**Background**

Small metal and furniture shops still sand their parts by hand and can't find people for the work. They want a six-axis collaborative robot arm that stands on a bench among the staff. It will be used mostly with an air sander, and with other tools between jobs. We build machinery, with our own machine shop and assembly benches.

**Goals**

- Carry 7 kg at the tool flange, tool included, at a reach of 819 mm.
- Turn every axis at 180°/s.
- Return to a taught point within ±0.05 mm.
- Turn the base and the tool a full turn either way.
- Hold its pose when power is lost, survive such a stop at full speed and load, and let a person free a joint by hand.
- Show its state and offer a pause button near the tool.
- Feed the sander (56 mm head, 8 mm hose, 6 bar) over the arm's usable travel. The tool must come off without tools.
- Let a fitter exchange a failed joint on site with hand tools.

**Constraints**

- 800 arms a year, at a works cost of at most 7,000 dollars each.
- Tooling must pay for itself within two years. Fitters assemble by hand.
- At most 25 kg for the bare arm.
- Supply from the existing cabinet: 48 V and CAN through one cable, 350 W on average.
- IP54, in sanding dust.
- Tool face to ISO 9409-1-50-4-M6, with an M8 eight-pole socket for 24 V and signals.
- Foot: four M8 screws at 45° on a 140 mm circle, and two 8 mm H7 holes on that circle, 140 ±0.02 mm apart. The bench has four M8 threads on a 70 mm circle.

---

**What the shoulder has to hold**

The worst pose is the arm stretched out level. The payload alone gives 7 × 9.81 × 0.82 = 56 N m at the shoulder. With my estimated masses (a 4.5 kg elbow joint at 0.36 m, 5.4 kg of wrist joints near 0.70 m, and the links) the arm adds about 62 N m. I carry 125 N m, to cover wiring and conduit. At the first wrist axis the same sum gives about 13 N m, and I carry 16.

The elbow settles how many joint sizes I need. The payload sits 460 mm from it, so it asks for 32 N m before the forearm weighs anything. A wrist-sized joint rated at 28 N m can't do that. A middle size would be lighter, but it needs its own dies, moulds and spares. The cost aim decides: two sizes, three joints of each, so most joint parts run at 2,400 a year or more.

**One joint, used six times**

I could build the drives into the links, which saves seams but makes nearly every casting different and means a failed drive takes a link with it. Instead each joint is a closed T: the output at one end, a cap at the other and a port at the side for the next piece. The large barrel is 120 mm across and the small one 84 mm.

The links are 360 and 303.5 mm between axes. The last two offsets, 113.5 and 107 mm, add √(113.5² + 107²) = 156 mm when turned outward. That makes 819.5 mm from the shoulder's axis to the flange face. The upper arm stands 146 mm beside the base axis, and the forearm comes back to 1.5 mm from it, so the two links fold past each other.

**Gear and motor**

Backlash rules out an ordinary planetary gear: one arc minute at the shoulder is already 0.24 mm at the tool. I take strain wave units at 100:1 with a crossed roller bearing built in. A 3,000 rpm motor then gives 30 rpm, which is 180°/s.

| | Large | Small |
|---|---|---|
| Motor × 100 × 0.75 | 1.8 N m → 135 N m | 0.4 N m → 30 N m |
| Rated / peak at the joint | 135 / 200 N m | 28 / 65 N m |
| Gear, mean / repeated peak | 140 / 204 N m | 51 / 70 N m |
| Held at worst | 125 N m | 16 N m |

The output bearings are rated for tilting moments of 250 and 64 N m. The motors are frameless, because the wires must pass through the middle. The large rotor is 54 mm across and 25 mm long, and is recessed to reach over the front bearing's boss. That keeps its air-gap shear near 16 kPa at 1.8 N m. The small one would need about 21 kPa at its full 28 N m, so I count on less than that for lasting work.

**Stopping without breaking the gear**

A brake on the output would have to hold 125 N m. On the motor shaft it needs a hundredth of that. A sprung pin drops between the six spokes of a star wheel and a small solenoid lifts it. A rigid wheel would stop the rotor dead and throw its inertia into the gear, so the wheel is gripped between two bronze washers under a wave spring. In the large joint 300 N, friction of 0.2, two faces and a mean radius of 16.37 mm give 1.96 N m, or 196 N m at the joint. The small joint slips at 54 N m.

The price is some sag. The wheel may turn up to 60° before a spoke meets the pin. That is 0.6° at the joint, and about 9 mm at the tool from the shoulder alone.

**Wires inside, air outside**

Slip rings would allow endless turning, but only one turn each way is asked. The bus therefore runs through a steel tube in each joint and twists there. The tube turns with the output and carries its angle back, so one board reads both motor and output. Three wires a pole carry 15 A to the elbow; one wire a pole takes 5 A on to the wrist. The twist is up to 2,950° per metre on wires that bear 2,990°, which is a thin margin.

The wrist's tube has a 10 mm bore. An 8 mm air hose would leave no room for the bus, and a larger bore means a larger gear. The air goes outside, in a 28 mm conduit on four clips. Across the last axis it would have to wind round the tool, so there it passes through an acetal swivel ring with two O-rings. A bought hand-locked changer carries the sander.

**Seams that a fitter can open**

The gear fills the joint, so flange bolts can't be reached from inside. Outside lugs would catch sleeves. Ten bolts are started in each port. Their heads pass through keyhole eyes in the other flange, an 11° twist brings them over the slots, and an open spanner tightens them through a 6.5 mm gap (4 mm on the wrist). A radial key sets the twist and locks it.

M5 bolts at 4 N m pull about 4 kN each. Ten of them at 49 mm radius and friction of 0.15 hold 294 N m. The M3 bolts at 1 N m hold about 85 N m. A rubber band closes each gap. At a turning joint its lip slides on a nylon ring.

**Castings and the rest**

Housings, base and links are A356, gravity die cast. Milling them from solid wastes most of the block, and pressure dies cost more and don't take the sand cores that form the rooms inside. The dies ask for draft, 1.5° on the large port, and milled seam faces. The upper arm is 82 mm across with a 4 mm wall. At 200 N m the tube sees 200,000 / 18,200 = 11 MPa, so strength doesn't govern the tube. Its 5 mm end flanges, cut by the keyholes, are still to be worked out.

Caps are moulded polycarbonate. Motor sleeves, bearing plates and encoder hubs are turned 6061, the output flanges 7075, and the motor shafts 42CrMo4, hardened where a seal runs. Flat metal and foam parts are laser cut, which needs no tool. Gears, motors, bearings, encoder rings, solenoids, changer and sander are bought.

The bench's 70 mm circle doesn't match the foot's 140 mm one, so a turned riser joins them. One of its pins is round and the other is a diamond pin, because two round pins would fight over the distance between the holes.

**Putting it together**

Motor, gear and brake clutch form a cartridge that slides into the housing from the output end. Brake plate, boards and the output's encoder disc follow from the cap end. The arm is built upward from the base, with the bus plugged or threaded at each seam before it closes. Bands, gaskets and caps come next, then the tool and the conduit. To exchange a joint, the fitter unclips the conduit, takes off the caps and bands, backs off the bolts, lifts the piece clear of the key and twists it free. The bus unplugs under the cap or, in a link, as the seam opens.

**Check against the brief**

The changes that this list asks for aren't in the model yet: it still lacks the bare-hand brake release, it still has the air swivel where a plug would strike its fork, and the tool's wires and the conduit still need their changes.

- Payload and reach: the reach is met, at 819.5 mm. The payload isn't shown: with its centre at the flange face, 135 N m is rated against 125 held. That is only 8% in hand on estimated masses, which must be worked out part by part before release.
- Speed: met for any one axis at rated torque. A large one takes 424 W at the joint, about 565 W from its motor. Three would need 1,270 W at the joints and the feed gives 720 W, so the controller must share it. The 350 W average is to be tested.
- Repeatability and IP54: to be tested.
- Full turn of base and tool: met for the travel. The tool's wires then twist to 99% of what they bear, and a stretch held 2 mm short would exceed it. It must get longer, and their life is to be tested.
- Mass: met, about 22 kg of the 25 allowed.
- Holding without power: open, because of the sag above. The buyer must say whether it is allowed; if not, the star wheel needs more spokes. After it the arm holds, if the clutch's friction is the 0.2 that I assume. Below about 0.13 the shoulder would slip, so the washers are to be tested.
- Stop at full speed: to be tested. I estimate up to 227 N m on a large gear with its losses, above the repeated 204 but under the momentary 369. How many such stops the gear bears must be worked out.
- Freeing by hand: missed, since it takes a hex key and isn't quick enough for someone who is trapped. Three screws and the cap must come off to reach the pin's knob, and on the last joint the lamp board too. Someone must hold the arm. Before the arm is sold, each joint must get a brake release that works from outside by bare hand, guarded so that a chance knock can't drop the arm.
- Light and pause button: met, on the last joint's cap.
- Air and tool change: the changer opens by hand. The conduit is laid out for the full travel but bends tighter than advised at its ends, so its clips or free lengths must change there, and its life is to be tested. The pressure left at the sander after the swivel's 4 mm bore has to be worked out.
- Joint exchange with hand tools: met, but the arm must be calibrated again afterwards.
- One supply cable, foot and tool face: met, with one M23 plug, screws and pins on 140 mm, and four M6 on 50 mm.
- Bench: met. The riser's four holes for M8 screws lie on a 70 mm circle.
- Tool socket: missed while the air swivel is fitted, because a plug would strike the swivel's fork as the tool turns. Without the swivel it is free. The swivel must move up the tool flange, to the arm's side of the socket, so that plug and cable turn clear of the fork and the hose. The room for it and its air passage has to be worked out, and any length that it adds takes from the shoulder's 8%.
- Working among staff: not shown. Contact forces and a risk assessment with the sander must come before release.
- Works cost and the tooling's payback: not costed. Parts, tooling and hours must first be priced. Two joint sizes, shared dies and laser-cut flat parts serve it.

The arm can reach itself: the conduit's stand meets the base joint's cap with the elbow folded by about 149°, and the bare wrist meets that joint at about 160°. There are no hard stops, so the controller must limit this. The shoulder under each large housing's port freezes last in the die, and I want it X-rayed on the first castings.

design.py (build123d, millimetres) builds the pieces and their assembly, and ends with product, the parts list, where each made piece names the folder of its shop programs. Its other words: bodies: what moves as one, the first standing still; joins: how the copies of a body hold; joints: a tree, each at 0 in the pose drawn; after: joints that move first; holds_by: the pair that keeps a setting, or hand, or load; couples: gears, screws, belts and cables; followers: pushed along until they touch; order: each copy with the way it comes from, and how far; show: about six seconds of the product at work; stands: false if it is held, hung or bolted down; mounted: what a wall, door or bench holds; comes_out: pulls right out; bends: pressed aside as the other moves; yearly: how many are made in a year; spec: the ratings, loads, sizes and flows of such a product; drives: what moves each axis; tools: tool points with their payload; unit: two parts of one bought reducer or screw; harnesses: wires and cables with their ends, holds and runs, cut to length; tolerances: datums, sizes and fits that matter, by piece. Part 1 of 4:

FILE: design.py
"""Six-axis collaborative arm, 7 kg and 819 mm, on a riser, with a tool changer, an air sander and its conduit."""

from functools import cache
from math import atan2, cos, degrees, hypot, pi, radians, sin, sqrt, tan

from build123d import *


# ---- Axes and pose
RISER_H = 24
SHOULDER_H = 120
UPPER_ARM_L = 360
FOREARM_L = 303.5
FLANGE_FACE = 107
BASE_TURN = -122  # the way the supply socket points
LEAN = 11  # upper arm, from upright
DROOP = 22.5  # forearm, below level
FLANGE_TURN = 34  # the way the tool socket points
TOOL_TURN = -20
RATIO = 100

# ---- Shop practice
EDGE = 0.5  # lead-in chamfer
FIT, SPIGOT_FIT = 0.04, 0.09  # play of a pilot in a turned bore and in a casting, off the shaft
BEARING_GRIP, BEARING_PLAY = 0.01, 0.02  # an M7 and a G7 seat
FLAT = 0.8  # depth of the flats on the motor shaft
KEYWAY_PLAY = 0.05  # DIN 6885 sliding fit, D10
DRAFT = 1
PITCH = {2.5: 0.45, 3: 0.5, 4: 0.7, 5: 0.8, 6: 1, 8: 1.25}
CLEAR = {2.5: 2.9, 3: 3.4, 4: 4.5, 5: 5.5, 6: 6.6, 8: 9}
HEAD_D = {2.5: 4.5, 3: 5.5, 4: 7, 5: 8.5, 6: 10, 8: 13}  # ISO 4762
KEY_AF = {2.5: 2, 3: 2.5, 4: 3, 5: 4, 6: 5, 8: 6}
HEX_HEAD = {3: (5.5, 2), 5: (8, 3.5)}  # ISO 4017
CAPTIVE_WASHER = {3: (7, 0.6), 5: (10, 1)}  # ISO 10644, normal series
SEAM_TORQUE = {3: 1, 5: 4}  # Nm; the washers then press the castings with 100 MPa at most
SUNK = 2.24  # ISO 10642 head, in diameters

# ---- What all joints share
CAP_SLANT = 9
CAP_RECESS = 0.5
BAND_T = 1
BAND_GAP = 0.3
SEAM_BOLTS = [side + step * 24 for side in (90, 270) for step in range(-2, 3)]  # five on each side of a port
KEY_TURN = 11  # from a bolt to its keyhole's eye
KEY_ANGLE = 208  # a radial key in each seam's face sets the twist and locks it
GASKET_T, GASKET_GAP = 1.5, 1
LIP_H, LIP_PLAY, LIP_SHIFT = 3.5, 0.3, 0.2
BAND_LIP_STRETCH = 1  # on the diameter; the foot is stretched more
BEAD_H, BEAD_W, BAND_BELLY, BAND_PLAY = 0.6, 0.9, 2.7, 0.1  # the groove for the band's bead; its thickness over the bolts
LUG_DEPTH, LUG_GRIP = 1.5, 0.08
LUG_ANGLES = [side + reach + KEY_TURN for side in (90, 270) for reach in (-48, 48)]  # in the eyes of the outermost keyholes
SLIDE_T, SLIDE_GRIP, SLIDE_LEDGE, SLIDE_PLAY = 1.5, 4, 2, 0.35
BEARING_W, TUBE_BEARING_W = 7, 5
TUBE_FLOAT = 0.5  # the wire tube's shoulder stands clear of its bearing, which only guides it
SEAL_W, TUBE_SEAL_W, LIP_GRIP = 4, 3, 0.35
ORING_CORD, ORING_GAP = 1.5, 1.2
WAVE_T, WAVE_FREE, WAVE_GAP, WAVES = 0.45, 3.8, 2, 3  # the motor bearings' preload spring
ROTOR_GAP = 1  # round the front bearing's boss, where the rotor overhangs it
PLATE_T, SLEEVE_FLANGE_T, SLEEVE_WALL_T, SLEEVE_THREAD = 4, 5, 8, 5.8
BRAKE_PLATE_T, STAR_T, CLUTCH_T, SPOKES, SPOKE_W = 3, 1.5, 1.5, 6, 4
SPRING_FREE, SPRING_FITTED, SPRING_TURNS = 9, 5, 5  # clutch spring
HUB_PITCH, HUB_RELIEF, HUB_THREAD_L = 0.75, 1.3, 4.8
RING_T, RING_SKIRT, READER_GAP = 1.5, 3, 1.4  # encoder rings; from the board to a ring's face
POLE_PAIRS, TRACK_PITCH = 32, 3.6  # iC-MU nonius rings
PIN_D, PIN_STROKE = 4, 3
STEM_D, KNOB_D, KNOB_FOOT, KNOB_TOP = 2, 5, 34, 37  # the brake's hand release
SOLENOID_FOOT, SOLENOID_H = 4, 15
SOLENOID_HOLES = [(3, -10.5), (3, 10.5)]
BOARD_T = 1.6
PILLAR_AF, PILLAR_STUD = 5, 6
LOWER_PILLAR, MIDDLE_PILLAR, LAMP_PILLAR, TIE_PILLAR = 18, 8, 18, 12
POST_L, POST_THREAD, POST_SEAT_D, POST_SEAT_DEPTH = 60, 6.5, 8, 0.7  # posts that carry the bus inside the links
ELBOW_POST = (34, 12)  # on the large output flange
PILLAR_ANGLES = (0, 120, 240)
PLATE_SCREW_ANGLES = (50, 180)
LEAD_ANGLE, BRAKE_ANGLE, BRAKE_SOCKET_ANGLE, TUBE_SOCKET_ANGLE = 90, 300, 274, 143
WRIST_SOCKET = (34, 334)  # radius and angle of the large board's fused outlet
PLUG_PITCH, PEG_D, PEG_SET_BACK = 2.5, 1.7, 3.2  # Nano-Fit header
GROMMET_LIP, GROMMET_LIP_T, GROMMET_GRIP = 1.5, 1, 2.5
LAMP_SOCKET = (27, 334)  # radius and angle
SCREW_SEAT, SCREW_SEAL_T = 2.5, 0.5  # plastic and sealing washer under a cap screw's head


class Size:
    """A joint size. Z runs along the axis toward the cap, X toward the side port; the origin is where both cross."""

    def __init__(self, **sizes):
        vars(self).update(sizes)
        self.mouth = -self.out + self.rim_t + self.gap
        self.band_foot = self.rim_t - self.band_lap
        self.gear_face = self.mouth - 2
        self.gear_flange = self.gear_face + self.gear_body_l
        self.gear_back = self.gear_flange + self.gear_flange_t
        self.sleeve_face = self.gear_back + PLATE_T
        self.shoulder = self.sleeve_face + SLEEVE_FLANGE_T
        self.shoulder_top = self.shoulder + self.shoulder_t
        self.nose = self.gear_back - 6
        self.nose_end = self.gear_back + 3
        self.front_bearing = self.gear_back + 9
        self.stator = self.front_bearing + BEARING_W + 1 - self.overhang
        self.stack = self.stator + self.winding
        self.rotor_seat = self.stack + self.overhang
        self.stator_end = self.stack + self.stack_l + self.winding
        self.rear_bearing = self.stator_end + 1
        self.back = self.rear_bearing + BEARING_W + 2
        self.deck = self.back + BRAKE_PLATE_T
        self.star = self.deck + 1
        self.clutch = self.star - CLUTCH_T
        self.spring = self.star + STAR_T + CLUTCH_T
        self.hub = self.spring + 0.3
        self.encoder_board = self.deck + LOWER_PILLAR
        self.hub_end = self.encoder_board - READER_GAP - RING_T
        self.tube_bearing = self.hub_end - TUBE_BEARING_W
        self.hub_seat = self.tube_bearing - HUB_THREAD_L
        self.output_ring = self.encoder_board + BOARD_T + READER_GAP
        self.tube_end = self.output_ring + 5
        self.drive_board = self.encoder_board + BOARD_T + MIDDLE_PILLAR
        self.drive_top = self.drive_board + BOARD_T
        self.tube_start = self.gear_face - self.tube_grip - 1.5
        self.grommet_top = self.drive_top + self.grommet_neck
        self.cap_boss = self.drive_top + self.cap_pillar


LARGE = Size(
    name="Large", barrel_d=120, seam_d=114, swell=-5, out=83, port=63, rim_t=5, gap=8, band_lap=2, rim=50, cap=76, cap_round=5, pillar_r=51, port_draft=1.5, blend=6,
    wall=4, cap_wall=2, bolt=5, bolt_l=16, bolt_r=49, eye_d=11, key=4, key_l=12, key_seat=2.5, key_room=1.8, pilot_d=84, spigot=3, floor_r=58.5, shoulder_t=12,
    gear_d=107, gear_body_d=90, gear_body_l=36, gear_flange_t=10, gear_pilot_d=67, gear_boss_d=63, race_r=38, spline_d=63,
    gear_screw=4, gear_screw_l=30, gear_screws=12, gear_screw_r=49.5, cartridge_screw_l=18,
    output_screw=8, output_screw_l=16, output_screws=8, output_screw_r=21,
    sleeve_d=90, stator_d=85, stack_l=25, overhang=8, winding=4.5, rotor_d=54, rotor_bore=38, lead_r=37, lead_d=8, plate_screw_r=37,
    shaft_d=25, shaft_bore=19, nose_d=23, land_d=24, hub_thread=22, bearing_d=37, seal_d=32, boss_d=44, plate_r=45, brake_r=27,
    tube_d=18, tube_bore=15, tube_collar_d=21.5, tube_grip=7, tube_bearing_d=26, clutch_d=40, hub_d=39, hub_flats=36, hub_neck=28.5,
    ring_d=34, ring_bore=30, pole_w=1.5, grommet_d=14, grommet_bore=3.2, grommet_neck=4, band_stretch=2, cap_pillar=10,
    board_r=55, tab_r=41, tube_socket_r=36, rim_socket_r=32, motor_socket_r=30,
)
SMALL = Size(
    name="Small", barrel_d=84, seam_d=81, swell=-10, out=71, port=42.5, rim_t=3.5, gap=5.5, band_lap=1.5, rim=42, cap=65, cap_round=8, pillar_r=33, port_draft=1.1, blend=3,
    wall=3.5, cap_wall=1.6, bolt=3, bolt_l=10, bolt_r=34, eye_d=8, key=3, key_l=10, key_seat=1.8, key_room=1.4, pilot_d=56, spigot=2, floor_r=39.6, shoulder_t=10,
    gear_d=74, gear_body_d=62, gear_body_l=29, gear_flange_t=8, gear_pilot_d=48, gear_boss_d=40, race_r=24, spline_d=43,
    gear_screw=3, gear_screw_l=25, gear_screws=8, gear_screw_r=34, cartridge_screw_l=16,
    output_screw=5, output_screw_l=12, output_screws=6, output_screw_r=13.5,
    sleeve_d=60, stator_d=55, stack_l=11, overhang=0, winding=4, rotor_d=32, rotor_bore=24, lead_r=24.5, lead_d=5, plate_screw_r=26,
    shaft_d=20, shaft_bore=14, nose_d=18, land_d=19, hub_thread=17, bearing_d=32, seal_d=27, boss_d=38, plate_r=31, brake_r=21,
    tube_d=13, tube_bore=10, tube_collar_d=15.5, tube_grip=5, tube_bearing_d=21, clutch_d=29, hub_d=29, hub_flats=27, hub_neck=22,
    ring_d=29, ring_bore=25, pole_w=1.28, grommet_d=10, grommet_bore=2.2, grommet_neck=3, band_stretch=1.5, cap_pillar=7,
    board_r=37, tab_r=24, tube_socket_r=22, rim_socket_r=23, motor_socket_r=25,
)

# ---- Nets on the pins of each plug
BUS_PINS = {LARGE: ["+48V"] * 3 + ["CANH"] + ["GND"] * 3 + ["CANL"], SMALL: ["GND", "+48V", "CANL", "CANH"]}
SUPPLY_PINS = ["+48V"] * 3 + ["GND"] * 3 + ["CANH", "CANL"]
BUS_AMPS = {LARGE: 15, SMALL: 5}  # the slow fuses: one in the cabinet, and one at the elbow board's outlet, where the wrist's thinner bus begins
ENCODER_PINS = ["+5V", "GND", "NCS", "SCK", "MOSI", "MISO"]
LAMP_PINS = ["+5V", "GND", "LAMP", "BUTTON"]
TOOL_PINS = ["+24V", "DI1", "DI2", "DO1", "DO2", "AI1", "AI2", "GND"]

# ---- Base: four M8 at 45 degrees and two 8 H7 dowels on a 140 circle
BASE_D, BASE_PCD, BASE_FOOT, BASE_CONE, BASE_NECK_D = 158, 140, 8, 26, 119
BASE_H = SHOULDER_H - LARGE.out
BASE_BOLTS, BASE_DOWELS, DOWEL_D = (45, 135, 225, 315), (90, 270), 8
POCKET_R, POCKET_W, POCKET_FLARE = 60.5, 30, 28
DOWEL_SEAT, DOWEL_SEAT_D = 14, 15
DOWEL_L, DOWEL_SUNK, DOWEL_SPREAD = 30, 14, 0.02  # the holes' distance is held to this, plus or minus
DIAMOND_L, DIAMOND_LAND, DIAMOND_TAPER, DIAMOND_SHANK_D, DIAMOND_SHANK_L = 16, 1.6, 6, 6, 9  # the second dowel is a diamond pin, DIN 6321 C
DIAMOND_PLAY, DIAMOND_GRIP = 0.01, 0.01  # its head is g6; its shank is n6, in a hole that is reamed as much under size
BOSS_FACE, BOSS_W, BOSS_H, SOCKET_H = 85, 36, 33, 17
SOCKET_FLANGE, SOCKET_PITCH, SOCKET_BORE, SOCKET_BORE_L = 28, 22.6, 21, 48  # M23 square-flange socket
PLUG_START, PLUG_L, PLUG_THREAD_D, PLUG_THREAD_L = 22, 78, 23, 10
BASE_ROOM_D, BASE_CEILING = 104, 19
COVER_D, COVER_T, COVER_RECESS, COVER_SCREW_R, COVER_GASKET_D = 128, 2, 2.5, 59, 112
EARTH_AT, TIE_AT = (-46, 0), (43, 14)
RISER_BORE, RISER_BOLT_R, RISER_SINK = 40, 35, 9
BASE_THREAD, EARTH_THREAD = 8, 10

# ---- Links
ARM_D, ARM_WALL = 82, 4
ARM_TUBE_L = UPPER_ARM_L - 2 * LARGE.port
BELL_END, BELL_TOE, BELL_STEP = 42, 8, 0.6
FOREARM_D = 66
ELBOW_FACE = 61.5
FOREARM_END = FOREARM_L - SMALL.port
WRIST_BELL_END, WRIST_BELL_TOE = 36, 20
ELBOW_SEAM, ELBOW_SEAM_DEPTH = 108, 0.6
ELBOW_RING = 19
# Round sections of the elbow: (x, y) on the outside of the bend, then on its inside.
ELBOW_ROWS = [
    ((60, -54.5), (60, 54.5)),
    ((38, -53), (54, 55)),
    ((16, -45), (49, 56)),
    ((-5, -31), (45, 58)),
    ((-22, -11), (42, 62)),
    ((-32, 15), (39, 67)),
    ((-36, 45), (36, 76)),
    ((-35, 74), (34, 89)),
    ((-33, 101), (33, 106)),
    *[((-FOREARM_D / 2, y), (FOREARM_D / 2, y)) for y in range(126, 240, 22)],
]

# ---- Light ring and button on the last cap
LAMP_BOARD = SMALL.drive_top + LAMP_PILLAR
LAMP_RING, LAMP_TOP, LAMP_BUTTON_D = LAMP_BOARD + BOARD_T, 77, 50
LAMP_SWITCH_H, SWITCH_TRAVEL, BUTTON_PLAY = 1.5, 0.25, 0.1
LAMP_CEILING = LAMP_TOP - SMALL.cap_wall
BUTTON_FLANGE_D, BUTTON_RIB_D, BUTTON_RIB = 52, 48, LAMP_CEILING - 2
BUTTON_SEAL_WALL, BUTTON_SEAL_SQUEEZE, BUTTON_LIP_T, BUTTON_LIP_BEND = 1.5, 0.5, 0.8, 0.3

# ---- Tool flange: ISO 9409-1-50-4-M6
FLANGE_L = FLANGE_FACE - SMALL.out
ISO_SPIGOT_D, ISO_SPIGOT_H, ISO_RECESS_D, ISO_RECESS_H, ISO_PCD, ISO_THREAD_L, ISO_DOWEL_D = 63, 6.5, 31.5, 6, 50, 10, 6
ISO_DOWEL_ANGLE, ISO_DOWEL_L = 135, 7
FLANGE_FLOOR, FLANGE_PORT_Z, FLANGE_PORT_SEAT, FLANGE_PORT_D = 15, 21, 38, 10
FLANGE_BUTTONS = (140, 220)
TOOL_BOARD_R, TOOL_BOARD_SCREWS, TOOL_SPACER, TOOL_BOARD_THREAD = 26, [(8, 20), (-8, -20)], 3, 6.5
TOOL_BUS_ANGLE, TOOL_BUS_SOCKET, TOOL_BUS_TIE, TIE_HOLE = 38, 16, 4, 3  # the bus is tied down before its socket
TOOL_SOCKETS = [((2, -9), 0), ((-4.5, 10), 180), ((-14, 0), 270)]  # mouths for the M8 socket's and the buttons' leads

# ---- Tool, measured from the flange's face
ADAPTER_T, ADAPTER_LIP = 8, 6
# The air crosses the last axis in a swivel: an acetal ring that stands still round the adapter, on two greased O-rings with a gallery between them
SWIVEL_BORE, SWIVEL_PLAY, SWIVEL_H, SWIVEL_LEDGE, SWIVEL_LEAD_IN = 73.5, 0.15, 12.6, 1.5, 1
SWIVEL_SEAL_D, SWIVEL_SEAL_PITCH, SWIVEL_GROOVE_D, SWIVEL_GROOVE_W, GALLERY_D, GALLERY_W = 73, 8.2, 75.7, 2, 77, 4
SWIVEL_LUG, SWIVEL_LUG_W, SWIVEL_LUG_ROUND, SWIVEL_THREAD_L = 50, 14, 5, 8
ELBOW_FITTING_D, ELBOW_FITTING_AF, ELBOW_FITTING_OUT, ELBOW_FITTING_UP, HOSE_D = 13, 12, 10, 18, 8
AIR_WAY, AIR_WAY_R, AIR_WAY_Z, AIR_WAY_END, AIR_WAY_DROP = 4, 33.5, -1, 32.7, 3.3  # from the gallery down into the changer
AIR_WAY_ANGLE = 180 + TOOL_TURN
PORT_SEAL_D, PORT_SEAL_CORD, PORT_SEAL_GAP = 4.5, 1, 0.8
CHANGER_D, CHANGER_HEAD, CHANGER_H = 78, 6, 27
LOCK_ANGLE, LOCK_DROP, GRIP_W, GRIP_IN, GRIP_OUT = -122, 15, 17, 32, 45
CHANGER_SCREW_R, CHANGER_BOSS, CHANGER_SPIGOT_D, CHANGER_SPIGOT_L, LOCK_D, LOCK_STROKE = 27, 6, 26, 17, 8, 11
AIR_R, AIR_BLOCK, AIR_BORE, FITTING_THREAD = 50, 16, 5, 6  # the changer's air coupling
HOLDER_H, HOLDER_FLOOR, HOLDER_SCREW_R, JAW_H, JAW_GAP, JAW_SCREW_Y, JAW_SEAT, JAW_THREAD = 24, 6, 20, 13, 1.5, 33, 10.5, 10
JAW_POCKET, JAW_LIP_D, JAW_LIP_H = 7.5, 53, 2  # the lip lies in a groove of the sander's head
SANDER_HEAD_D, SANDER_HEAD_H, SANDER_D, SANDER_H, SHROUD_D, SHROUD_H, PAD_D, PAD_H = 56, 13, 62, 60, 73, 14, 76, 13
CHANGER_TOP = -ADAPTER_T
HOLDER_TOP = CHANGER_TOP - CHANGER_H
SANDER_TOP = HOLDER_TOP - HOLDER_H
PAD_TOP = SANDER_TOP - SANDER_H - SHROUD_H - 1
INLET_DROP, INLET_H = 34, 14

# ---- Conduit and its clamps
CONDUIT_D = 28
CLAMP_W, CLAMP_T, CLAMP_GAP, CLAMP_EAR, CLAMP_PAD, CLAMP_LEG, CLAMP_DRAFT = 20, 3, 2, 13, 14, 2.5, 0.6
CLIP_L, CLIP_PITCH, CLIP_MOUTH, CLIP_WALL = 66, 52, 22, 3.3
CLIP_FLARE = 12  # the bore opens toward both ends, so that the conduit may lie askew in it
CLIP_RISE, CLIP_WEBS = 12, 11  # two webs lift the conduit over the bells
CLIP_RIB_H, CLIP_RIB_W = 1, 1.2  # it lies in a corrugation of the conduit, and lets it turn
ARM_CLAMPS = [(116, 12), (219, 4)]  # from the shoulder's axis; turned toward the caps
FOREARM_CLAMP = 205
FOREARM_CLAMP_TURN, FOREARM_EAR_TURN = -20, -90
BRACKET_T, BRACKET_BEND, BRACKET_ROUND = 3, 4, 5
# A stand on the forearm's clamp lifts its clip clear of the elbow and the wrist as they fold
STAND_W, STAND_FOOT, STAND_H, STAND_TOP, STAND_CLIP, STAND_TURN = 70, 10, 60, 50, 25, -21
# A bracket on the back of the last housing ends the conduit near the fifth axis, and its fork keeps the swivel from turning
MOUNT_SCREW, MOUNT_PITCH, MOUNT_THREAD = 5, 14, 9
SADDLE_W, SADDLE_H, SADDLE_T, FORK_PLAY = 30, 16, 3, 0.4
FIN_TOP, FIN_ROOT, FIN_CLIP, FIN_TILT = 10, 68, (25, -46), 27  # the clip's place, out from the bend and up from the screws; its tilt steers the conduit past the elbow when the wrist folds back


# ======== Helpers

def polar(radius, angle):
    return radius * cos(radians(angle)), radius * sin(radians(angle))


def ring_of(radius, count, start=0):
    return [polar(radius, start + 360 * k / count) for k in range(count)]


def slope(angle):
    return tan(radians(angle))


def level(z, down=False):
    """The face at that height, looking up or down, with X kept."""
    return Plane((0, 0, z), x_dir=(1, 0, 0), z_dir=(0, 0, -1 if down else 1))


def steps(start, *lands):
    """The (r, z) outline of a stepped round; each land is (diameter, z at its end)."""
    points = []
    for diameter, end in lands:
        points += [(diameter / 2, start), (diameter / 2, end)]
        start = end
    return points


def half_section(outside, inside, edge=EDGE):
    """The closed (r, z) section of a turned piece, with its square outer corners chamfered."""
    loop, points = [Vector(p) for p in outside + inside[::-1]], []
    for before, corner, after in zip(loop[-1:] + loop, loop, loop[1:] + loop[:1]):
        come, go = corner - before, after - corner
        if corner.X > 0 and come.normalized().cross(go.normalized()).Z > 0.99:
            side = min(come.length, go.length)
            size = side if side < 0.49 else min(edge, round(0.58 * side, 2))
            points += [corner - come.normalized() * size, corner + go.normalized() * size]
        else:
            points.append(corner)
    return list(dict.fromkeys((round(p.X, 3), round(p.Y, 3)) for p in points))


def section_face(points):
    with BuildSketch(Plane.XZ) as face:
        with BuildLine():
            Polyline(*points, close=True)
        make_face()
    return face.sketch


def round_bar(diameter, start, end, mode=Mode.ADD):
    with Locations((0, 0, (start + end) / 2)):
        Cylinder(diameter / 2, abs(end - start), mode=mode)


def drill(face, points, diameter, depth, above=0):
    with Locations(face), Locations(*points):
        round_bar(diameter, above, -depth, Mode.SUBTRACT)


def tap(face, points, size, depth):
    """Blind threads, with the core hole two pitches deeper."""
    drill(face, points, size, depth)
    drill(face, points, size - PITCH[size], depth + 2 * PITCH[size])


def countersink(face, points, size, depth):
    with Locations(face), Locations(*points):
        CounterSinkHole(CLEAR[size] / 2, SUNK * size / 2, depth, counter_sink_angle=90)


def flipped(points):
    """The same places, seen on a face that looks down."""
    return [(x, -y) for x, y in points]


def plain_ring(outer, inner, start, end):
    with BuildPart() as ring:
        round_bar(outer, start, end)
        round_bar(inner, start, end, Mode.SUBTRACT)
    return ring.part


def turned(points):
    with BuildPart() as piece:
        revolve(section_face(points), Axis.Z)
    return piece.part


def seam_bolts(s, turn=0):
    return [polar(s.bolt_r, angle + turn) for angle in SEAM_BOLTS]


def seam_thread(s):
    return s.bolt_l - s.rim_t + 2 * PITCH[s.bolt]


def keyway(s, face):
    """DIN 6885: the key lies on the floor of the port's keyway, and the other side's stands clear over it."""
    with BuildSketch(face) as slot, PolarLocations(s.seam_d / 2 - EDGE, 1, KEY_ANGLE):
        SlotOverall(2 * s.key_l + KEYWAY_PLAY, s.key + KEYWAY_PLAY)
    return slot.sketch


def seam_key(s):
    with BuildPart() as key:
        with BuildSketch(level(-s.key_seat)), PolarLocations((s.seam_d - s.key_l) / 2 - EDGE, 1, KEY_ANGLE):
            SlotOverall(s.key_l, s.key)
        extrude(amount=s.key)
    return key.part


def cut_port(s, face):
    """The fixed side of a seam: a pilot bore with its lead-in, ten threads and a keyway."""
    drill(face, [(0, 0)], s.pilot_d, s.spigot + EDGE)
    with Locations(face):
        Cone(s.pilot_d / 2 - EDGE, s.pilot_d / 2 + EDGE, 2 * EDGE, align=(Align.CENTER, Align.CENTER, Align.MAX), mode=Mode.SUBTRACT)
    tap(face, seam_bolts(s), s.bolt, seam_thread(s))
    extrude(keyway(s, face), -s.key_seat, mode=Mode.SUBTRACT)


def keyholes(s, face):
    """The other side of a seam: the bolts' heads pass the eyes, and a twist brings them over the slots."""
    with BuildSketch(face) as holes:
        for angle in SEAM_BOLTS:
            with BuildLine(mode=Mode.PRIVATE) as way:
                CenterArc((0, 0), s.bolt_r, angle, KEY_TURN)
            SlotArc(way.edge(), CLEAR[s.bolt])
        with Locations(*seam_bolts(s, KEY_TURN)):
            Circle(s.eye_d / 2)
    return holes.sketch


def slanted(s, lift=0):
    """The seam between a housing and its cap; it rises toward the port."""
    return Plane(Location((0, 0, s.rim), (0, -CAP_SLANT, 0))).offset(lift)


def ogee(wide, narrow, start, end, toe):
    """A bell from radius wide at start to narrow at end: its two ends, and between them the point where its arcs meet."""
    sweep = 2 * atan2(wide - narrow, end - start)
    return (wide, start), (narrow + toe * (1 - cos(sweep)), end - toe * sin(sweep)), (narrow, end)


def draw_ogee(wide, knee, narrow):
    TangentArc(wide, knee, tangent=(0, 1))
    TangentArc(narrow, knee, tangent=(0, -1))


# ======== Base

def riser_section():
    return half_section(steps(0, (BASE_D, RISER_H)), steps(0, (RISER_BORE, RISER_H)), 1)


def base_bolts():
    return [polar(BASE_PCD / 2, angle) for angle in BASE_BOLTS]


def base_dowels():
    return [polar(BASE_PCD / 2, angle) for angle in BASE_DOWELS]


def riser_dowels():
    """Place and diameter of the holes for the round dowel and for the diamond pin's shank."""
    return list(zip(base_dowels(), (DOWEL_D, DIAMOND_SHANK_D - DIAMOND_GRIP)))


def make_riser():
    with BuildPart() as riser:
        revolve(section_face(riser_section()), Axis.Z)
        drill(level(RISER_H), base_bolts(), 8, RISER_H)
        for at, diameter in riser_dowels():
            drill(level(RISER_H), [at], diameter, RISER_H)
        drill(level(RISER_H), ring_of(RISER_BOLT_R, 4), CLEAR[8], RISER_H)  # for the table's bolts
        drill(level(RISER_H), ring_of(RISER_BOLT_R, 4), HEAD_D[8] + 2, RISER_SINK)
    return riser.part


def socket_face():
    return Plane((BOSS_FACE, 0, SOCKET_H), x_dir=(0, 1, 0), z_dir=(1, 0, 0))


def socket_screws():
    return ring_of(SOCKET_PITCH / sqrt(2), 4, 45)


def cover_screws():
    return [polar(COVER_SCREW_R, angle) for angle in (75, 180, 285)]


def base_casting(stock=0):
    """Skirt, neck, bolt pockets and socket boss; stock lies on the faces that are machined."""
    rim, room, bore, lean = BASE_D / 2, BASE_ROOM_D / 2, LARGE.pilot_d / 2 - 2, slope(2)
    outside = [(rim + stock * lean, -stock), (rim - BASE_FOOT * lean, BASE_FOOT + 1), (BASE_NECK_D / 2, BASE_CONE), (LARGE.seam_d / 2, BASE_H)]
    outside += [(LARGE.seam_d / 2 - stock * lean, BASE_H + stock)] * bool(stock)
    inside = [(bore - 0.7, BASE_H + stock), (bore, BASE_CEILING), (room - 2.6, BASE_CEILING), (room - 0.6, BASE_CEILING - 2), (room + stock * lean, -stock)]
    flare = (rim - POCKET_R) * slope(POCKET_FLARE)
    with BuildPart() as base:
        revolve(section_face(outside + inside), Axis.Z)
        with BuildSketch(level(-stock)):
            with Locations((room + 2, 0)):
                Rectangle(BOSS_FACE + 2 - room, BOSS_W + 2 * stock * lean, align=(Align.MIN, Align.CENTER))
        extrude(amount=BOSS_H + stock, taper=2)
        fillet(base.edges().filter_by(Axis.X).filter_by_position(Axis.Z, BOSS_H - 0.1, BOSS_H + 0.1), 3)
        with BuildSketch(level(BASE_FOOT)) as pockets:
            with PolarLocations(0, len(BASE_BOLTS), BASE_BOLTS[0]):
                Polygon((POCKET_R, POCKET_W / 2), (POCKET_R, -POCKET_W / 2), (rim + 1, -POCKET_W / 2 - flare), (rim + 1, POCKET_W / 2 + flare), align=None)
            fillet([v for v in pockets.vertices() if hypot(v.X, v.Y) < rim], 5)
        extrude(amount=BASE_CONE - BASE_FOOT, taper=-2, mode=Mode.SUBTRACT)
    return base.part


def make_base():
    with BuildPart() as base:
        add(base_casting())
        split(bisect_by=socket_face(), keep=Keep.BOTTOM)
        cut_port(LARGE, level(BASE_H))
        drill(level(BASE_FOOT), base_bolts(), CLEAR[8], BASE_FOOT)
        drill(level(BASE_CONE), base_dowels(), DOWEL_SEAT_D, BASE_CONE - DOWEL_SEAT)
        drill(level(DOWEL_SEAT), base_dowels(), DOWEL_D, DOWEL_SEAT)
        drill(socket_face(), [(0, 0)], SOCKET_BORE, SOCKET_BORE_L)
        tap(socket_face(), socket_screws(), 3, BASE_THREAD)
        drill(level(0, down=True), [(0, 0)], COVER_D + 0.5, COVER_RECESS)
        drill(level(COVER_RECESS, down=True), [(0, 0)], COVER_GASKET_D + 0.5, GASKET_GAP)
        tap(level(COVER_RECESS, down=True), cover_screws(), 3, BASE_THREAD)
        tap(level(BASE_CEILING, down=True), [EARTH_AT], 4, EARTH_THREAD)
        tap(level(BASE_CEILING, down=True), flipped([TIE_AT]), 3, BASE_THREAD)
    return base.part


def make_base_cover():
    with BuildPart() as cover:
        round_bar(COVER_D, 0, COVER_T)
        countersink(level(COVER_T), cover_screws(), 3, COVER_T)
    return cover.part


def make_base_gasket():
    return plain_ring(COVER_GASKET_D, BASE_ROOM_D, 0, GASKET_T)


def make_supply_socket():
    with BuildPart() as socket:
        with BuildSketch():
            RectangleRounded(SOCKET_FLANGE, SOCKET_FLANGE, 3)
        extrude(amount=4)
        round_bar(PLUG_THREAD_D - 1, 4, PLUG_START)
        round_bar(PLUG_THREAD_D, PLUG_START - 2, PLUG_START + PLUG_THREAD_L - 1)
        round_bar(SOCKET_BORE - 1, 0, -14)
        drill(level(PLUG_START + PLUG_THREAD_L), [(0, 0)], 18, 12)
        drill(level(4), socket_screws(), 3.2, 4)
    return socket.part


def make_supply_plug():
    with BuildPart() as plug:
        revolve(section_face(half_section(steps(0, (28, 16), (24, 50), (26, 54), (21, PLUG_L)), steps(0, (PLUG_THREAD_D, PLUG_THREAD_L), (0, PLUG_L)), 1)), Axis.Z)
        with BuildSketch(level(58)):
            RegularPolygon(12, 6, major_radius=False)
        extrude(amount=12)
        drill(level(14), ring_of(14.3, 24), 1.6, 12)
    return plug.part


# ======== Joint housings, caps and seams

def housing_body(s, stock=0, print_l=0):
    """The barrel, which narrows toward the output, and the port that crosses it and blends into it."""
    top, foot = s.cap + print_l, s.mouth - stock - print_l
    with BuildPart() as body:
        with BuildSketch(Plane.XZ.rotated((0, 0, 180))):
            with BuildLine():
                TangentArc((s.barrel_d / 2, s.swell), (s.seam_d / 2, s.mouth), tangent=(0, -1))
                Polyline(*dict.fromkeys([(s.seam_d / 2, s.mouth), (s.seam_d / 2, foot), (0, foot), (0, top), (s.barrel_d / 2, top), (s.barrel_d / 2, s.swell)]))
            make_face()
        revolve(axis=Axis.Z)
        with Locations(Plane.YZ.rotated((90, 0, 0))):
            Cone(s.seam_d / 2 + s.port * slope(s.port_draft), s.seam_d / 2 - 2 * s.blend * slope(s.port_draft), s.port + 2 * s.blend, align=(Align.CENTER, Align.CENTER, Align.MIN))
        fillet(body.edges(Select.NEW), s.blend)
        split(bisect_by=port_face(s).offset(stock), keep=Keep.BOTTOM)
    return body.part


def gear_bore(s):
    return s.gear_d + 0.6


def housing_room(s, stock=0, print_l=0):
    """The gear's bore, the shoulder, the room round the motor, and the port with its floor and cable window."""
    with BuildPart() as room:
        with Locations(Plane.YZ):
            round_bar(s.pilot_d - 3, 0, s.port + stock + print_l)
        round_bar(2 * s.floor_r, s.mouth, s.shoulder_top, Mode.SUBTRACT)
        bores = steps(s.mouth - stock, (gear_bore(s) - 2 * stock, s.shoulder - stock), (s.sleeve_d - 2 * stock, s.shoulder_top), (s.barrel_d - 2 * s.wall, s.cap))
        revolve(section_face(bores + [(0, s.cap), (0, s.mouth - stock)]), Axis.Z)
    return room.part


def port_face(s):
    return Plane((s.port, 0, 0), x_dir=(0, 0, 1), z_dir=(1, 0, 0))


def post_seat(s):
    """A spot face on the port's floor, over the shoulder."""
    return Plane((s.floor_r - POST_SEAT_DEPTH, 0, (s.shoulder + s.shoulder_top) / 2), x_dir=(0, 1, 0), z_dir=(1, 0, 0))


def mount_face(s):
    """It touches the barrel's back, over the shoulder."""
    return Plane((-s.barrel_d / 2, 0, (s.shoulder + s.shoulder_top) / 2), x_dir=(0, -1, 0), z_dir=(-1, 0, 0))


def mount_screws():
    return [(-MOUNT_PITCH / 2, 0), (MOUNT_PITCH / 2, 0)]


def gear_screws(s):
    return ring_of(s.gear_screw_r, s.gear_screws, 180 / s.gear_screws)


def lip_oval(s):
    """Width of the lip that locates the cap, and how much longer than wide the slant makes it."""
    return s.barrel_d - 2 * (s.cap_wall + LIP_PLAY), round(s.barrel_d * (1 / cos(radians(CAP_SLANT)) - 1) - LIP_H * slope(CAP_SLANT), 1)


def round_the_lip(s, face, outer, play=0):
    width, stretch = lip_oval(s)
    with BuildSketch(face) as oval, Locations((LIP_SHIFT, 0)):
        SlotCenterToCenter(stretch, outer)
        SlotCenterToCenter(stretch, width + play, mode=Mode.SUBTRACT)
    return oval.sketch


def housing(s):
    with BuildPart() as shell:
        add(housing_body(s))
        add(housing_room(s), mode=Mode.SUBTRACT)
        split(bisect_by=slanted(s, LIP_H), keep=Keep.BOTTOM)
        extrude(round_the_lip(s, slanted(s), s.barrel_d + 10), 2 * LIP_H, mode=Mode.SUBTRACT)
        with Locations((0, 0, s.mouth)):
            Cone(gear_bore(s) / 2 + EDGE, gear_bore(s) / 2 - EDGE, 2 * EDGE, align=(Align.CENTER, Align.CENTER, Align.MIN), mode=Mode.SUBTRACT)
        cut_port(s, port_face(s))
        drill(post_seat(s), [(0, 0)], POST_SEAT_D, 0, above=2 * POST_SEAT_DEPTH)
        tap(post_seat(s), [(0, 0)], 3, POST_THREAD)
        drill(level(s.shoulder_top), gear_screws(s), s.gear_screw, s.shoulder_t)
    return shell.part


def make_large_housing():
    return housing(LARGE)


def make_small_housing():
    return housing(SMALL)


def make_last_housing():
    """The small housing, with two threads for the conduit's bracket."""
    with BuildPart() as shell:
        add(housing(SMALL))
        tap(mount_face(SMALL), mount_screws(), MOUNT_SCREW, MOUNT_THREAD)
    return shell.part


def pillars(s):
    return [polar(s.pillar_r, angle) for angle in PILLAR_ANGLES]


def cap_radius(s, z):
    return s.barrel_d / 2 - (z - s.rim) * slope(DRAFT)


def cap_body(s, inset=0):
    """The cap's outside, or with inset the room in it, before the slant is cut."""
    foot, top = s.rim - 15, s.cap - inset - CAP_RECESS * bool(inset)
    with BuildPart() as body:
        with Locations((0, 0, foot)):
            Cone(cap_radius(s, foot) - inset, cap_radius(s, top) - inset, top - foot, rotation=(0, 0, 60), align=(Align.CENTER, Align.CENTER, Align.MIN))
        fillet(body.edges().sort_by(Axis.Z)[-1], s.cap_round - inset)
    return body.part


def screw_bosses(s, face):
    """Three bosses that run out into the wall."""
    with BuildSketch(face) as bosses:
        with PolarLocations(s.pillar_r + 10, len(PILLAR_ANGLES)):
            SlotCenterToCenter(20, 9.6)
    return bosses.sketch


def cut_screw_wells(s, floor, top):
    with Locations(level(floor + SCREW_SEAT)), Locations(*pillars(s)):
        Cone(3, 3 + (top - floor) * slope(DRAFT), top - floor, align=(Align.CENTER, Align.CENTER, Align.MIN), mode=Mode.SUBTRACT)
    drill(level(floor + SCREW_SEAT), pillars(s), CLEAR[3], SCREW_SEAT)


def cap_room(s):
    with BuildPart() as room:
        add(cap_body(s, s.cap_wall))
        extrude(screw_bosses(s, level(s.cap, down=True)), s.cap - s.cap_boss, taper=DRAFT, mode=Mode.SUBTRACT)
    return room.part


def cap(s):
    with BuildPart() as lid:
        add(cap_body(s))
        add(cap_room(s), mode=Mode.SUBTRACT)
        split(bisect_by=slanted(s, GASKET_GAP), keep=Keep.TOP)
        with Locations((0, 0, s.cap)):
            Cone(s.pillar_r - 2, s.pillar_r - 1, CAP_RECESS, rotation=(0, 0, 60), align=(Align.CENTER, Align.CENTER, Align.MAX), mode=Mode.SUBTRACT)
        cut_screw_wells(s, s.cap_boss, s.cap)
    return lid.part


def make_large_cap():
    return cap(LARGE)


def make_small_cap():
    return cap(SMALL)


def lamp_cone(start, end, inset=0, mode=Mode.ADD):
    with Locations((0, 0, start)):
        Cone(cap_radius(SMALL, start) - inset, cap_radius(SMALL, end) - inset, end - start, rotation=(0, 0, 60), align=(Align.CENTER, Align.CENTER, Align.MIN), mode=mode)


def make_lamp_collar():
    with BuildPart() as collar:
        lamp_cone(SMALL.rim - 15, LAMP_RING)
        lamp_cone(SMALL.rim - 15, LAMP_RING, SMALL.cap_wall, Mode.SUBTRACT)
        split(bisect_by=slanted(SMALL, GASKET_GAP), keep=Keep.TOP)
    return collar.part


def light_ring_room():
    with BuildPart() as room:
        lamp_cone(LAMP_RING - 2, LAMP_CEILING, SMALL.cap_wall + 1.3)
        extrude(screw_bosses(SMALL, level(LAMP_TOP, down=True)), LAMP_TOP - LAMP_RING, taper=DRAFT, mode=Mode.SUBTRACT)
    return room.part


def make_light_ring():
    with BuildPart() as ring:
        lamp_cone(LAMP_RING, LAMP_TOP)
        fillet(ring.edges().sort_by(Axis.Z)[-1], 2.5)
        lip = cap_radius(SMALL, LAMP_RING) - SMALL.cap_wall - 0.25
        with Locations((0, 0, LAMP_RING)):
            Cone(lip - 0.1, lip, 1.5, rotation=(0, 0, 60), align=(Align.CENTER, Align.CENTER, Align.MAX))
        add(light_ring_room(), mode=Mode.SUBTRACT)
        round_bar(LAMP_BUTTON_D + 0.5, LAMP_RING, LAMP_TOP, Mode.SUBTRACT)
        cut_screw_wells(SMALL, LAMP_RING, LAMP_TOP)
    return ring.part


def lamp_button_section():
    """A rib rests on the seal's lip, which holds the flange up against the light ring; a pin presses the switch."""
    r, flange, rib, pin = LAMP_BUTTON_D / 2, BUTTON_FLANGE_D / 2, BUTTON_RIB_D / 2, LAMP_RING + LAMP_SWITCH_H + BUTTON_PLAY
    under = [(0, pin), (1.2, pin), (1.4, LAMP_CEILING), (rib - 1.1, LAMP_CEILING), (rib - 1, BUTTON_RIB), (rib, BUTTON_RIB), (rib + 0.05, LAMP_CEILING - 1)]
    return under + steps(LAMP_CEILING - 1, (2 * flange, LAMP_CEILING)) + [(r, LAMP_CEILING), (r - 0.1, LAMP_TOP), (0, LAMP_TOP)]


def make_lamp_button():
    return turned(lamp_button_section())


def make_button_seal():
    """Drawn as moulded. Its wall is squeezed between board and light ring; its lip seals the button, which clicks at about 5 N."""
    bore, lip = BUTTON_FLANGE_D + 0.8, BUTTON_RIB + BUTTON_LIP_BEND
    with BuildPart() as seal:
        add(plain_ring(bore + 2 * BUTTON_SEAL_WALL, bore, LAMP_RING - BUTTON_SEAL_SQUEEZE / 2, LAMP_CEILING + BUTTON_SEAL_SQUEEZE / 2))
        add(plain_ring(bore, BUTTON_RIB_D - 3, lip - BUTTON_LIP_T, lip))
    return seal.part


def gasket(s):
    with BuildPart() as seal:
        extrude(round_the_lip(s, Plane.XY, s.barrel_d, 0.1), GASKET_T)
    return seal.part


def make_large_gasket():
    return gasket(LARGE)


def make_small_gasket():
    return gasket(SMALL)


def band_seat(s):
    return s.seam_d - 2 * BAND_T


def bead_seat(s):
    return band_seat(s) - 2 * BEAD_H


def band_section(s):
    """A bead at the foot, a thick belly over the bolts, and a thin lip."""
    outer, top, bead, ledge = s.seam_d / 2, s.rim_t + s.gap, s.band_foot + BEAD_W - BAND_PLAY, s.rim_t + BAND_PLAY
    lip, land, root = (band_seat(s) - BAND_LIP_STRETCH) / 2, (band_seat(s) - s.band_stretch) / 2, (bead_seat(s) - s.band_stretch) / 2
    return [(outer, s.band_foot), (outer, top - BAND_GAP), (lip, top - BAND_GAP), (lip, top - SLIDE_T), (outer - BAND_BELLY, ledge + s.gap / 3),
            (outer - BAND_BELLY, ledge), (land, ledge), (land, bead), (root, bead), (root, s.band_foot)]


def band(s):
    """Drawn as moulded; its seat stretches it. The bead lies in a groove of the flange, and four lugs are pressed into its keyholes' eyes, so that the band turns with it.
    At a turning seam only the lip slides, greased, on the slide ring."""
    tip, ledge, align = s.bolt_r + s.eye_d / 4, s.rim_t + BAND_PLAY, (Align.MIN, Align.CENTER)
    with BuildPart() as hoop:
        revolve(section_face(band_section(s)), Axis.Z)
        with BuildSketch(level(ledge)), Locations(*[Rot(0, 0, angle) * Pos(tip, 0) for angle in LUG_ANGLES]):
            Rectangle(band_seat(s) / 2 - tip, 0.9 * s.eye_d, align=align)
        extrude(amount=s.gap / 3)
        with BuildSketch(level(ledge)):
            with Locations(*[Rot(0, 0, angle) * Pos(tip, 0) for angle in LUG_ANGLES]):
                Rectangle(s.eye_d / 4 - BAND_T, s.eye_d, align=align)
            with BuildSketch(mode=Mode.INTERSECT), Locations(*seam_bolts(s, KEY_TURN)):
                Circle((s.eye_d + LUG_GRIP) / 2)
        extrude(amount=-LUG_DEPTH)
    return hoop.part


def make_large_band():
    return band(LARGE)


def make_small_band():
    return band(SMALL)


def slide_ring_section(s):
    """Bonded into the housing's mouth with sealant. The band seals on its rim, and its hub makes a labyrinth with a ledge of the output flange."""
    skirt, rim, hub, face = gear_bore(s) / 2 - SLIDE_PLAY, band_seat(s) / 2, s.pilot_d / 2 - SLIDE_LEDGE + SLIDE_PLAY, s.mouth - SLIDE_T
    return [(hub, face), (rim - 0.05, face), (rim, s.mouth), (skirt, s.mouth), (skirt - 0.1, s.mouth + SLIDE_GRIP),
            (skirt - SLIDE_T + 0.1, s.mouth + SLIDE_GRIP), (skirt - SLIDE_T, s.mouth), (hub + 0.05, s.mouth)]


def make_large_slide_ring():
    return turned(slide_ring_section(LARGE))


def make_small_slide_ring():
    return turned(slide_ring_section(SMALL))

# ======== Links

def bell_end(s, tube_d, end, toe, length, stock=0):
    """The outside of a link's end, with the seam's face at z = 0: the flange, the bell, a step and a length of tube."""
    wide, knee, narrow = ogee(s.seam_d / 2, tube_d / 2 + BELL_STEP, s.rim_t + s.gap + 1, end, toe)
    foot = -s.spigot - stock
    with BuildPart() as body:
        with BuildSketch(Plane.XZ):
            with BuildLine():
                draw_ogee(wide, knee, narrow)
                Polyline(wide, (wide[0], foot), (0, foot), (0, length), (tube_d / 2, length), (tube_d / 2, end + BELL_STEP), narrow)
            make_face()
        revolve(axis=Axis.Z)
    return body.part


def bell_room(s, tube_d, end, length, print_l=0):
    """The cored room in a link's end: it passes the bolts' groove and follows the bell."""
    neck, bore, groove = s.pilot_d / 2 - 6, tube_d / 2 - ARM_WALL, s.rim_t + s.gap
    belly = (s.seam_d / 2 - 9, groove + 6) if s is LARGE else (bore + 3, groove + 7)
    return turned([(0, -s.spigot - print_l), (neck, -s.spigot - print_l), (neck, groove + 1), belly, (belly[0], belly[1] + 5), (bore, end - 5), (bore, length), (0, length)])


def bolt_groove(s):
    """The groove behind a link's flange, for the bolts' heads and the spanner, with a seat for the band at each side and a groove for its bead."""
    seat, neck, outer, top = band_seat(s) / 2, s.pilot_d / 2, s.seam_d / 2 + 1, s.rim_t + s.gap
    root, bead = bead_seat(s) / 2, s.band_foot + BEAD_W
    return turned([(outer, s.band_foot), (outer, top), (seat, top), (seat, top - SLIDE_T), (neck, top - SLIDE_T), (neck, s.rim_t),
                   (seat, s.rim_t), (seat, bead), (root, bead), (root, s.band_foot)])


def spigot_outline(s):
    r = (s.pilot_d - SPIGOT_FIT) / 2
    return [(r - EDGE, -s.spigot), (r, EDGE - s.spigot), (r, 0), (s.seam_d / 2 + 1, 0)]


def cut_link_end(s, face):
    """The spigot that enters the port's pilot bore, the groove, the keyholes and the keyway."""
    add(face * turned(spigot_outline(s) + [(s.seam_d / 2 + 1, -s.spigot)]), mode=Mode.SUBTRACT)
    add(face * bolt_groove(s), mode=Mode.SUBTRACT)
    extrude(keyholes(s, face), s.rim_t, dir=face.z_dir, mode=Mode.SUBTRACT)
    extrude(keyway(s, face), s.key_room, mode=Mode.SUBTRACT)


def upper_arm_ends():
    return level(0), level(ARM_TUBE_L, down=True)


def upper_arm_body(stock=0):
    with BuildPart() as body:
        for end in upper_arm_ends():
            add(end * bell_end(LARGE, ARM_D, BELL_END, BELL_TOE, ARM_TUBE_L / 2, stock))
    return body.part


def upper_arm_room(print_l=0):
    with BuildPart() as room:
        for end in upper_arm_ends():
            add(end * bell_room(LARGE, ARM_D, BELL_END, ARM_TUBE_L / 2, print_l))
    return room.part


def make_upper_arm():
    with BuildPart() as arm:
        add(upper_arm_body())
        add(upper_arm_room(), mode=Mode.SUBTRACT)
        for end in upper_arm_ends():
            cut_link_end(LARGE, end)
    return arm.part


def elbow_face():
    """The forearm runs along Y from the elbow's axis, X."""
    return Plane((ELBOW_FACE, 0, 0), x_dir=(0, 1, 0), z_dir=(1, 0, 0))


def wrist_face():
    return Plane((0, FOREARM_END, 0), x_dir=(-1, 0, 0), z_dir=(0, -1, 0))


def elbow_sections(inset=0):
    sections = []
    for outer, inner in ELBOW_ROWS:
        across = Vector(inner) - Vector(outer)
        plane = Plane((Vector(outer) + Vector(inner)) / 2, x_dir=-across, z_dir=(-across.Y, across.X, 0))
        rim = [plane.from_local_coords(polar(across.length / 2 - inset, angle)) for angle in range(0, 361, 60)]
        sections.append(Face(Wire([Edge.make_three_point_arc(*rim[k:k + 3]) for k in (0, 2, 4)])))
    return sections


@cache
def forearm_body(stock=0):
    with BuildPart() as body:
        loft(elbow_sections())
        add(elbow_face() * turned([(0, -7), (LARGE.seam_d / 2 - 5, -7), (LARGE.seam_d / 2, -2), (LARGE.seam_d / 2, stock), (0, stock)]))
        add(wrist_face() * bell_end(SMALL, FOREARM_D - 0.6, WRIST_BELL_END, WRIST_BELL_TOE, WRIST_BELL_END + 2, stock))
        root = FOREARM_D / 2 - ELBOW_SEAM_DEPTH
        add(Plane.XZ.offset(-ELBOW_SEAM) * turned([(root, 0), (root + 3, -4), (root + 3, 4)]), mode=Mode.SUBTRACT)
    return body.part


@cache
def forearm_room(print_l=0):
    with BuildPart() as room:
        loft(elbow_sections(ARM_WALL))
        add(wrist_face() * bell_room(SMALL, FOREARM_D - 2, WRIST_BELL_END, WRIST_BELL_END, print_l))
        split(bisect_by=elbow_face().offset(-ELBOW_RING), keep=Keep.BOTTOM)
        with Locations(elbow_face()):
            round_bar(LARGE.pilot_d - 3, -ELBOW_RING - 1, print_l)
    return room.part


def make_forearm():
    with BuildPart() as arm:
        add(forearm_body())
        add(forearm_room(), mode=Mode.SUBTRACT)
        cut_port(LARGE, elbow_face())
        cut_link_end(SMALL, wrist_face())
    return arm.part


# ======== Tool flange: its face is z = 0

def tool_flange_section():
    outside = steps(0, (ISO_SPIGOT_D - 0.02, ISO_SPIGOT_H), (SMALL.seam_d, FLANGE_L))
    return half_section(outside, steps(0, (ISO_RECESS_D, ISO_RECESS_H), (0, FLANGE_FLOOR), (SMALL.pilot_d, FLANGE_L)))


def iso_screws():
    return ring_of(ISO_PCD / 2, 4)


def iso_dowel():
    return polar(ISO_PCD / 2, ISO_DOWEL_ANGLE)


def flange_port(angle):
    return Plane((*polar(FLANGE_PORT_SEAT, angle), FLANGE_PORT_Z), x_dir=(0, 0, 1), z_dir=(*polar(1, angle), 0))


def make_tool_flange():
    with BuildPart() as flange:
        revolve(section_face(tool_flange_section()), Axis.Z)
        tap(level(FLANGE_L), seam_bolts(SMALL), SMALL.bolt, seam_thread(SMALL))
        extrude(keyway(SMALL, level(FLANGE_L)), -SMALL.key_seat, mode=Mode.SUBTRACT)
        tap(level(FLANGE_FLOOR), TOOL_BOARD_SCREWS, 2.5, TOOL_BOARD_THREAD)
        tap(level(0, down=True), iso_screws(), 6, ISO_THREAD_L)
        drill(level(0, down=True), flipped([iso_dowel()]), ISO_DOWEL_D, ISO_DOWEL_L)
        for angle in (0, *FLANGE_BUTTONS):
            drill(flange_port(angle), [(0, 0)], FLANGE_PORT_D, 0, above=5)
            drill(flange_port(angle), [(0, 0)], 8, 12)  # M8 x 0.5
    return flange.part


def make_tool_socket():
    with BuildPart() as socket:
        round_bar(8, -10, 0)
        round_bar(FLANGE_PORT_D - 0.4, 0, 4)
        drill(level(4), [(0, 0)], 7, 3)
        drill(level(1), ring_of(2, 7) + [(0, 0)], 0.7, 4)
    return socket.part


def make_flange_button():
    with BuildPart() as button:
        round_bar(8, -10, 0)
        round_bar(FLANGE_PORT_D - 0.4, 0, 1.5)
        round_bar(6.5, 1.5, 2.8)
        fillet(button.edges().sort_by(Axis.Z)[-1], 0.8)
    return button.part


# ======== Tool: each piece hangs from its own z = 0

def adapter_section():
    """The swivel's ring runs on its barrel, between its ledge and the tool flange."""
    track = (SWIVEL_BORE - SWIVEL_PLAY) / 2
    outside = steps(-ADAPTER_T, (SMALL.seam_d, SWIVEL_LEDGE - ADAPTER_T), (2 * track, ADAPTER_LIP - SWIVEL_LEAD_IN)) + [(track - 0.4, ADAPTER_LIP)]
    return half_section(outside, steps(-ADAPTER_T, (ISO_RECESS_D, 0), (ISO_SPIGOT_D + FIT, ADAPTER_LIP)))


def changer_screws(turn=0):
    return ring_of(CHANGER_SCREW_R, 4, 45 + turn)


def holder_screws():
    return ring_of(HOLDER_SCREW_R, 4)


def air_way_face(angle=AIR_WAY_ANGLE):
    return Plane((*polar(SWIVEL_BORE / 2, angle), AIR_WAY_Z), x_dir=(0, 0, 1), z_dir=(*polar(1, angle), 0))


def air_outlet():
    return polar(AIR_WAY_R, AIR_WAY_ANGLE)


def make_tool_adapter():
    with BuildPart() as adapter:
        revolve(section_face(adapter_section()), Axis.Z)
        countersink(level(-ADAPTER_T, down=True), iso_screws(), 6, ADAPTER_T)
        drill(level(0), [iso_dowel()], ISO_DOWEL_D, ADAPTER_T)
        drill(level(0), changer_screws(TOOL_TURN), 4, ADAPTER_T)
        drill(air_way_face(), [(0, 0)], AIR_WAY, SWIVEL_BORE / 2 - AIR_WAY_END)
        drill(level(AIR_WAY_Z), [air_outlet()], AIR_WAY, ADAPTER_T)
    return adapter.part


def swivel_section():
    """The disc that holds both the ring and its lug."""
    return half_section(steps(-SWIVEL_H / 2, (2 * SWIVEL_LUG + 4, SWIVEL_H / 2)), steps(-SWIVEL_H / 2, (SWIVEL_BORE, SWIVEL_H / 2)))


def swivel_grooves():
    """Diameter, middle and width of the gallery and of the two O-rings' grooves."""
    return [(GALLERY_D, 0, GALLERY_W), *((SWIVEL_GROOVE_D, side * SWIVEL_SEAL_PITCH / 2, SWIVEL_GROOVE_W) for side in (-1, 1))]


def swivel_outline():
    with BuildSketch() as outline:
        Circle(SMALL.seam_d / 2)
        Rectangle(SWIVEL_LUG, SWIVEL_LUG_W, align=(Align.MIN, Align.CENTER))
        fillet([v for v in outline.vertices() if 0 < v.X < SMALL.seam_d / 2], SWIVEL_LUG_ROUND)
    return outline.sketch


def lug_face():
    return Plane((SWIVEL_LUG, 0, 0), x_dir=(0, 0, 1), z_dir=(1, 0, 0))


def make_swivel_ring():
    """Its lug takes the hose's fitting, and lies in the bracket's fork."""
    with BuildPart() as ring:
        revolve(section_face(swivel_section()), Axis.Z)
        extrude(swivel_outline(), SWIVEL_H, both=True, mode=Mode.INTERSECT)
        for diameter, middle, width in swivel_grooves():
            round_bar(diameter, middle - width / 2, middle + width / 2, Mode.SUBTRACT)
        drill(lug_face(), [(0, 0)], 8, SWIVEL_THREAD_L)  # M8 x 1
        drill(lug_face(), [(0, 0)], 7, SWIVEL_THREAD_L + 2)
        drill(lug_face(), [(0, 0)], AIR_WAY, SWIVEL_LUG - SWIVEL_BORE / 2 + 1)
    return ring.part


def elbow_mouth():
    return Plane((ELBOW_FITTING_UP, 0, ELBOW_FITTING_OUT), x_dir=(0, 1, 0), z_dir=(1, 0, 0))


def make_elbow_fitting():
    with BuildPart() as elbow:
        round_bar(8, -FITTING_THREAD, 0)
        extrude(hexagon(ELBOW_FITTING_AF, 0), 4)
        round_bar(ELBOW_FITTING_AF - 1, 4, ELBOW_FITTING_OUT)
        with Locations(elbow_mouth()):
            round_bar(ELBOW_FITTING_D, 0, -ELBOW_FITTING_UP - ELBOW_FITTING_D / 2)
        drill(elbow_mouth(), [(0, 0)], AIR_BORE, ELBOW_FITTING_UP + AIR_BORE)
        round_bar(AIR_BORE - 0.5, -FITTING_THREAD, ELBOW_FITTING_OUT, Mode.SUBTRACT)
    return elbow.part


def lock_face():
    """Z runs outward along the changer's locking bolt."""
    return Plane((0, 0, -LOCK_DROP), x_dir=(0, 0, 1), z_dir=(*polar(1, LOCK_ANGLE), 0))


def spare_ports():
    """The face and the places of the two unused fittings."""
    return Plane((CHANGER_D / 2, -7, -CHANGER_H / 2), x_dir=(1, 0, 0), z_dir=(0, -1, 0)), [(15, 0), (37, 0)]


def air_coupling(top, bottom):
    """A block at the changer's side; the air passes from the robot's half to the tool's where they meet."""
    with Locations((-AIR_R - AIR_BLOCK / 2, 0, bottom)):
        Box(AIR_R, AIR_BLOCK, top - bottom, align=(Align.MIN, Align.CENTER, Align.MIN))


def make_changer_head():
    """The robot's half, with a cross hole for the locking bolt in its spigot. The air enters by a sealed port in its top."""
    with BuildPart() as head:
        round_bar(CHANGER_D - 2, 0, -CHANGER_HEAD)
        round_bar(ISO_RECESS_D - FIT, 0, CHANGER_BOSS)
        round_bar(CHANGER_SPIGOT_D - FIT, -CHANGER_HEAD, -CHANGER_HEAD - CHANGER_SPIGOT_L)
        chamfer([head.edges().sort_by(Axis.Z)[end] for end in (0, -1)], 1)
        air_coupling(0, -CHANGER_HEAD)
        drill(level(0), [(-AIR_WAY_R, 0)], PORT_SEAL_D + 2 * PORT_SEAL_CORD, PORT_SEAL_GAP)
        drill(level(0), [(-AIR_WAY_R, 0)], AIR_WAY + 0.5, CHANGER_HEAD - 0.5)
        with Locations(Plane.YZ), Locations((0, -AIR_WAY_DROP)):
            round_bar(AIR_WAY, -AIR_R, -AIR_WAY_R, Mode.SUBTRACT)
        drill(level(-1), [(-AIR_R, 0)], AIR_BORE - 0.5, CHANGER_HEAD)
        drill(lock_face(), [(0, 0)], LOCK_D, 0, above=CHANGER_SPIGOT_D)
        countersink(level(-CHANGER_HEAD, down=True), changer_screws(), 4, CHANGER_HEAD)
    return head.part
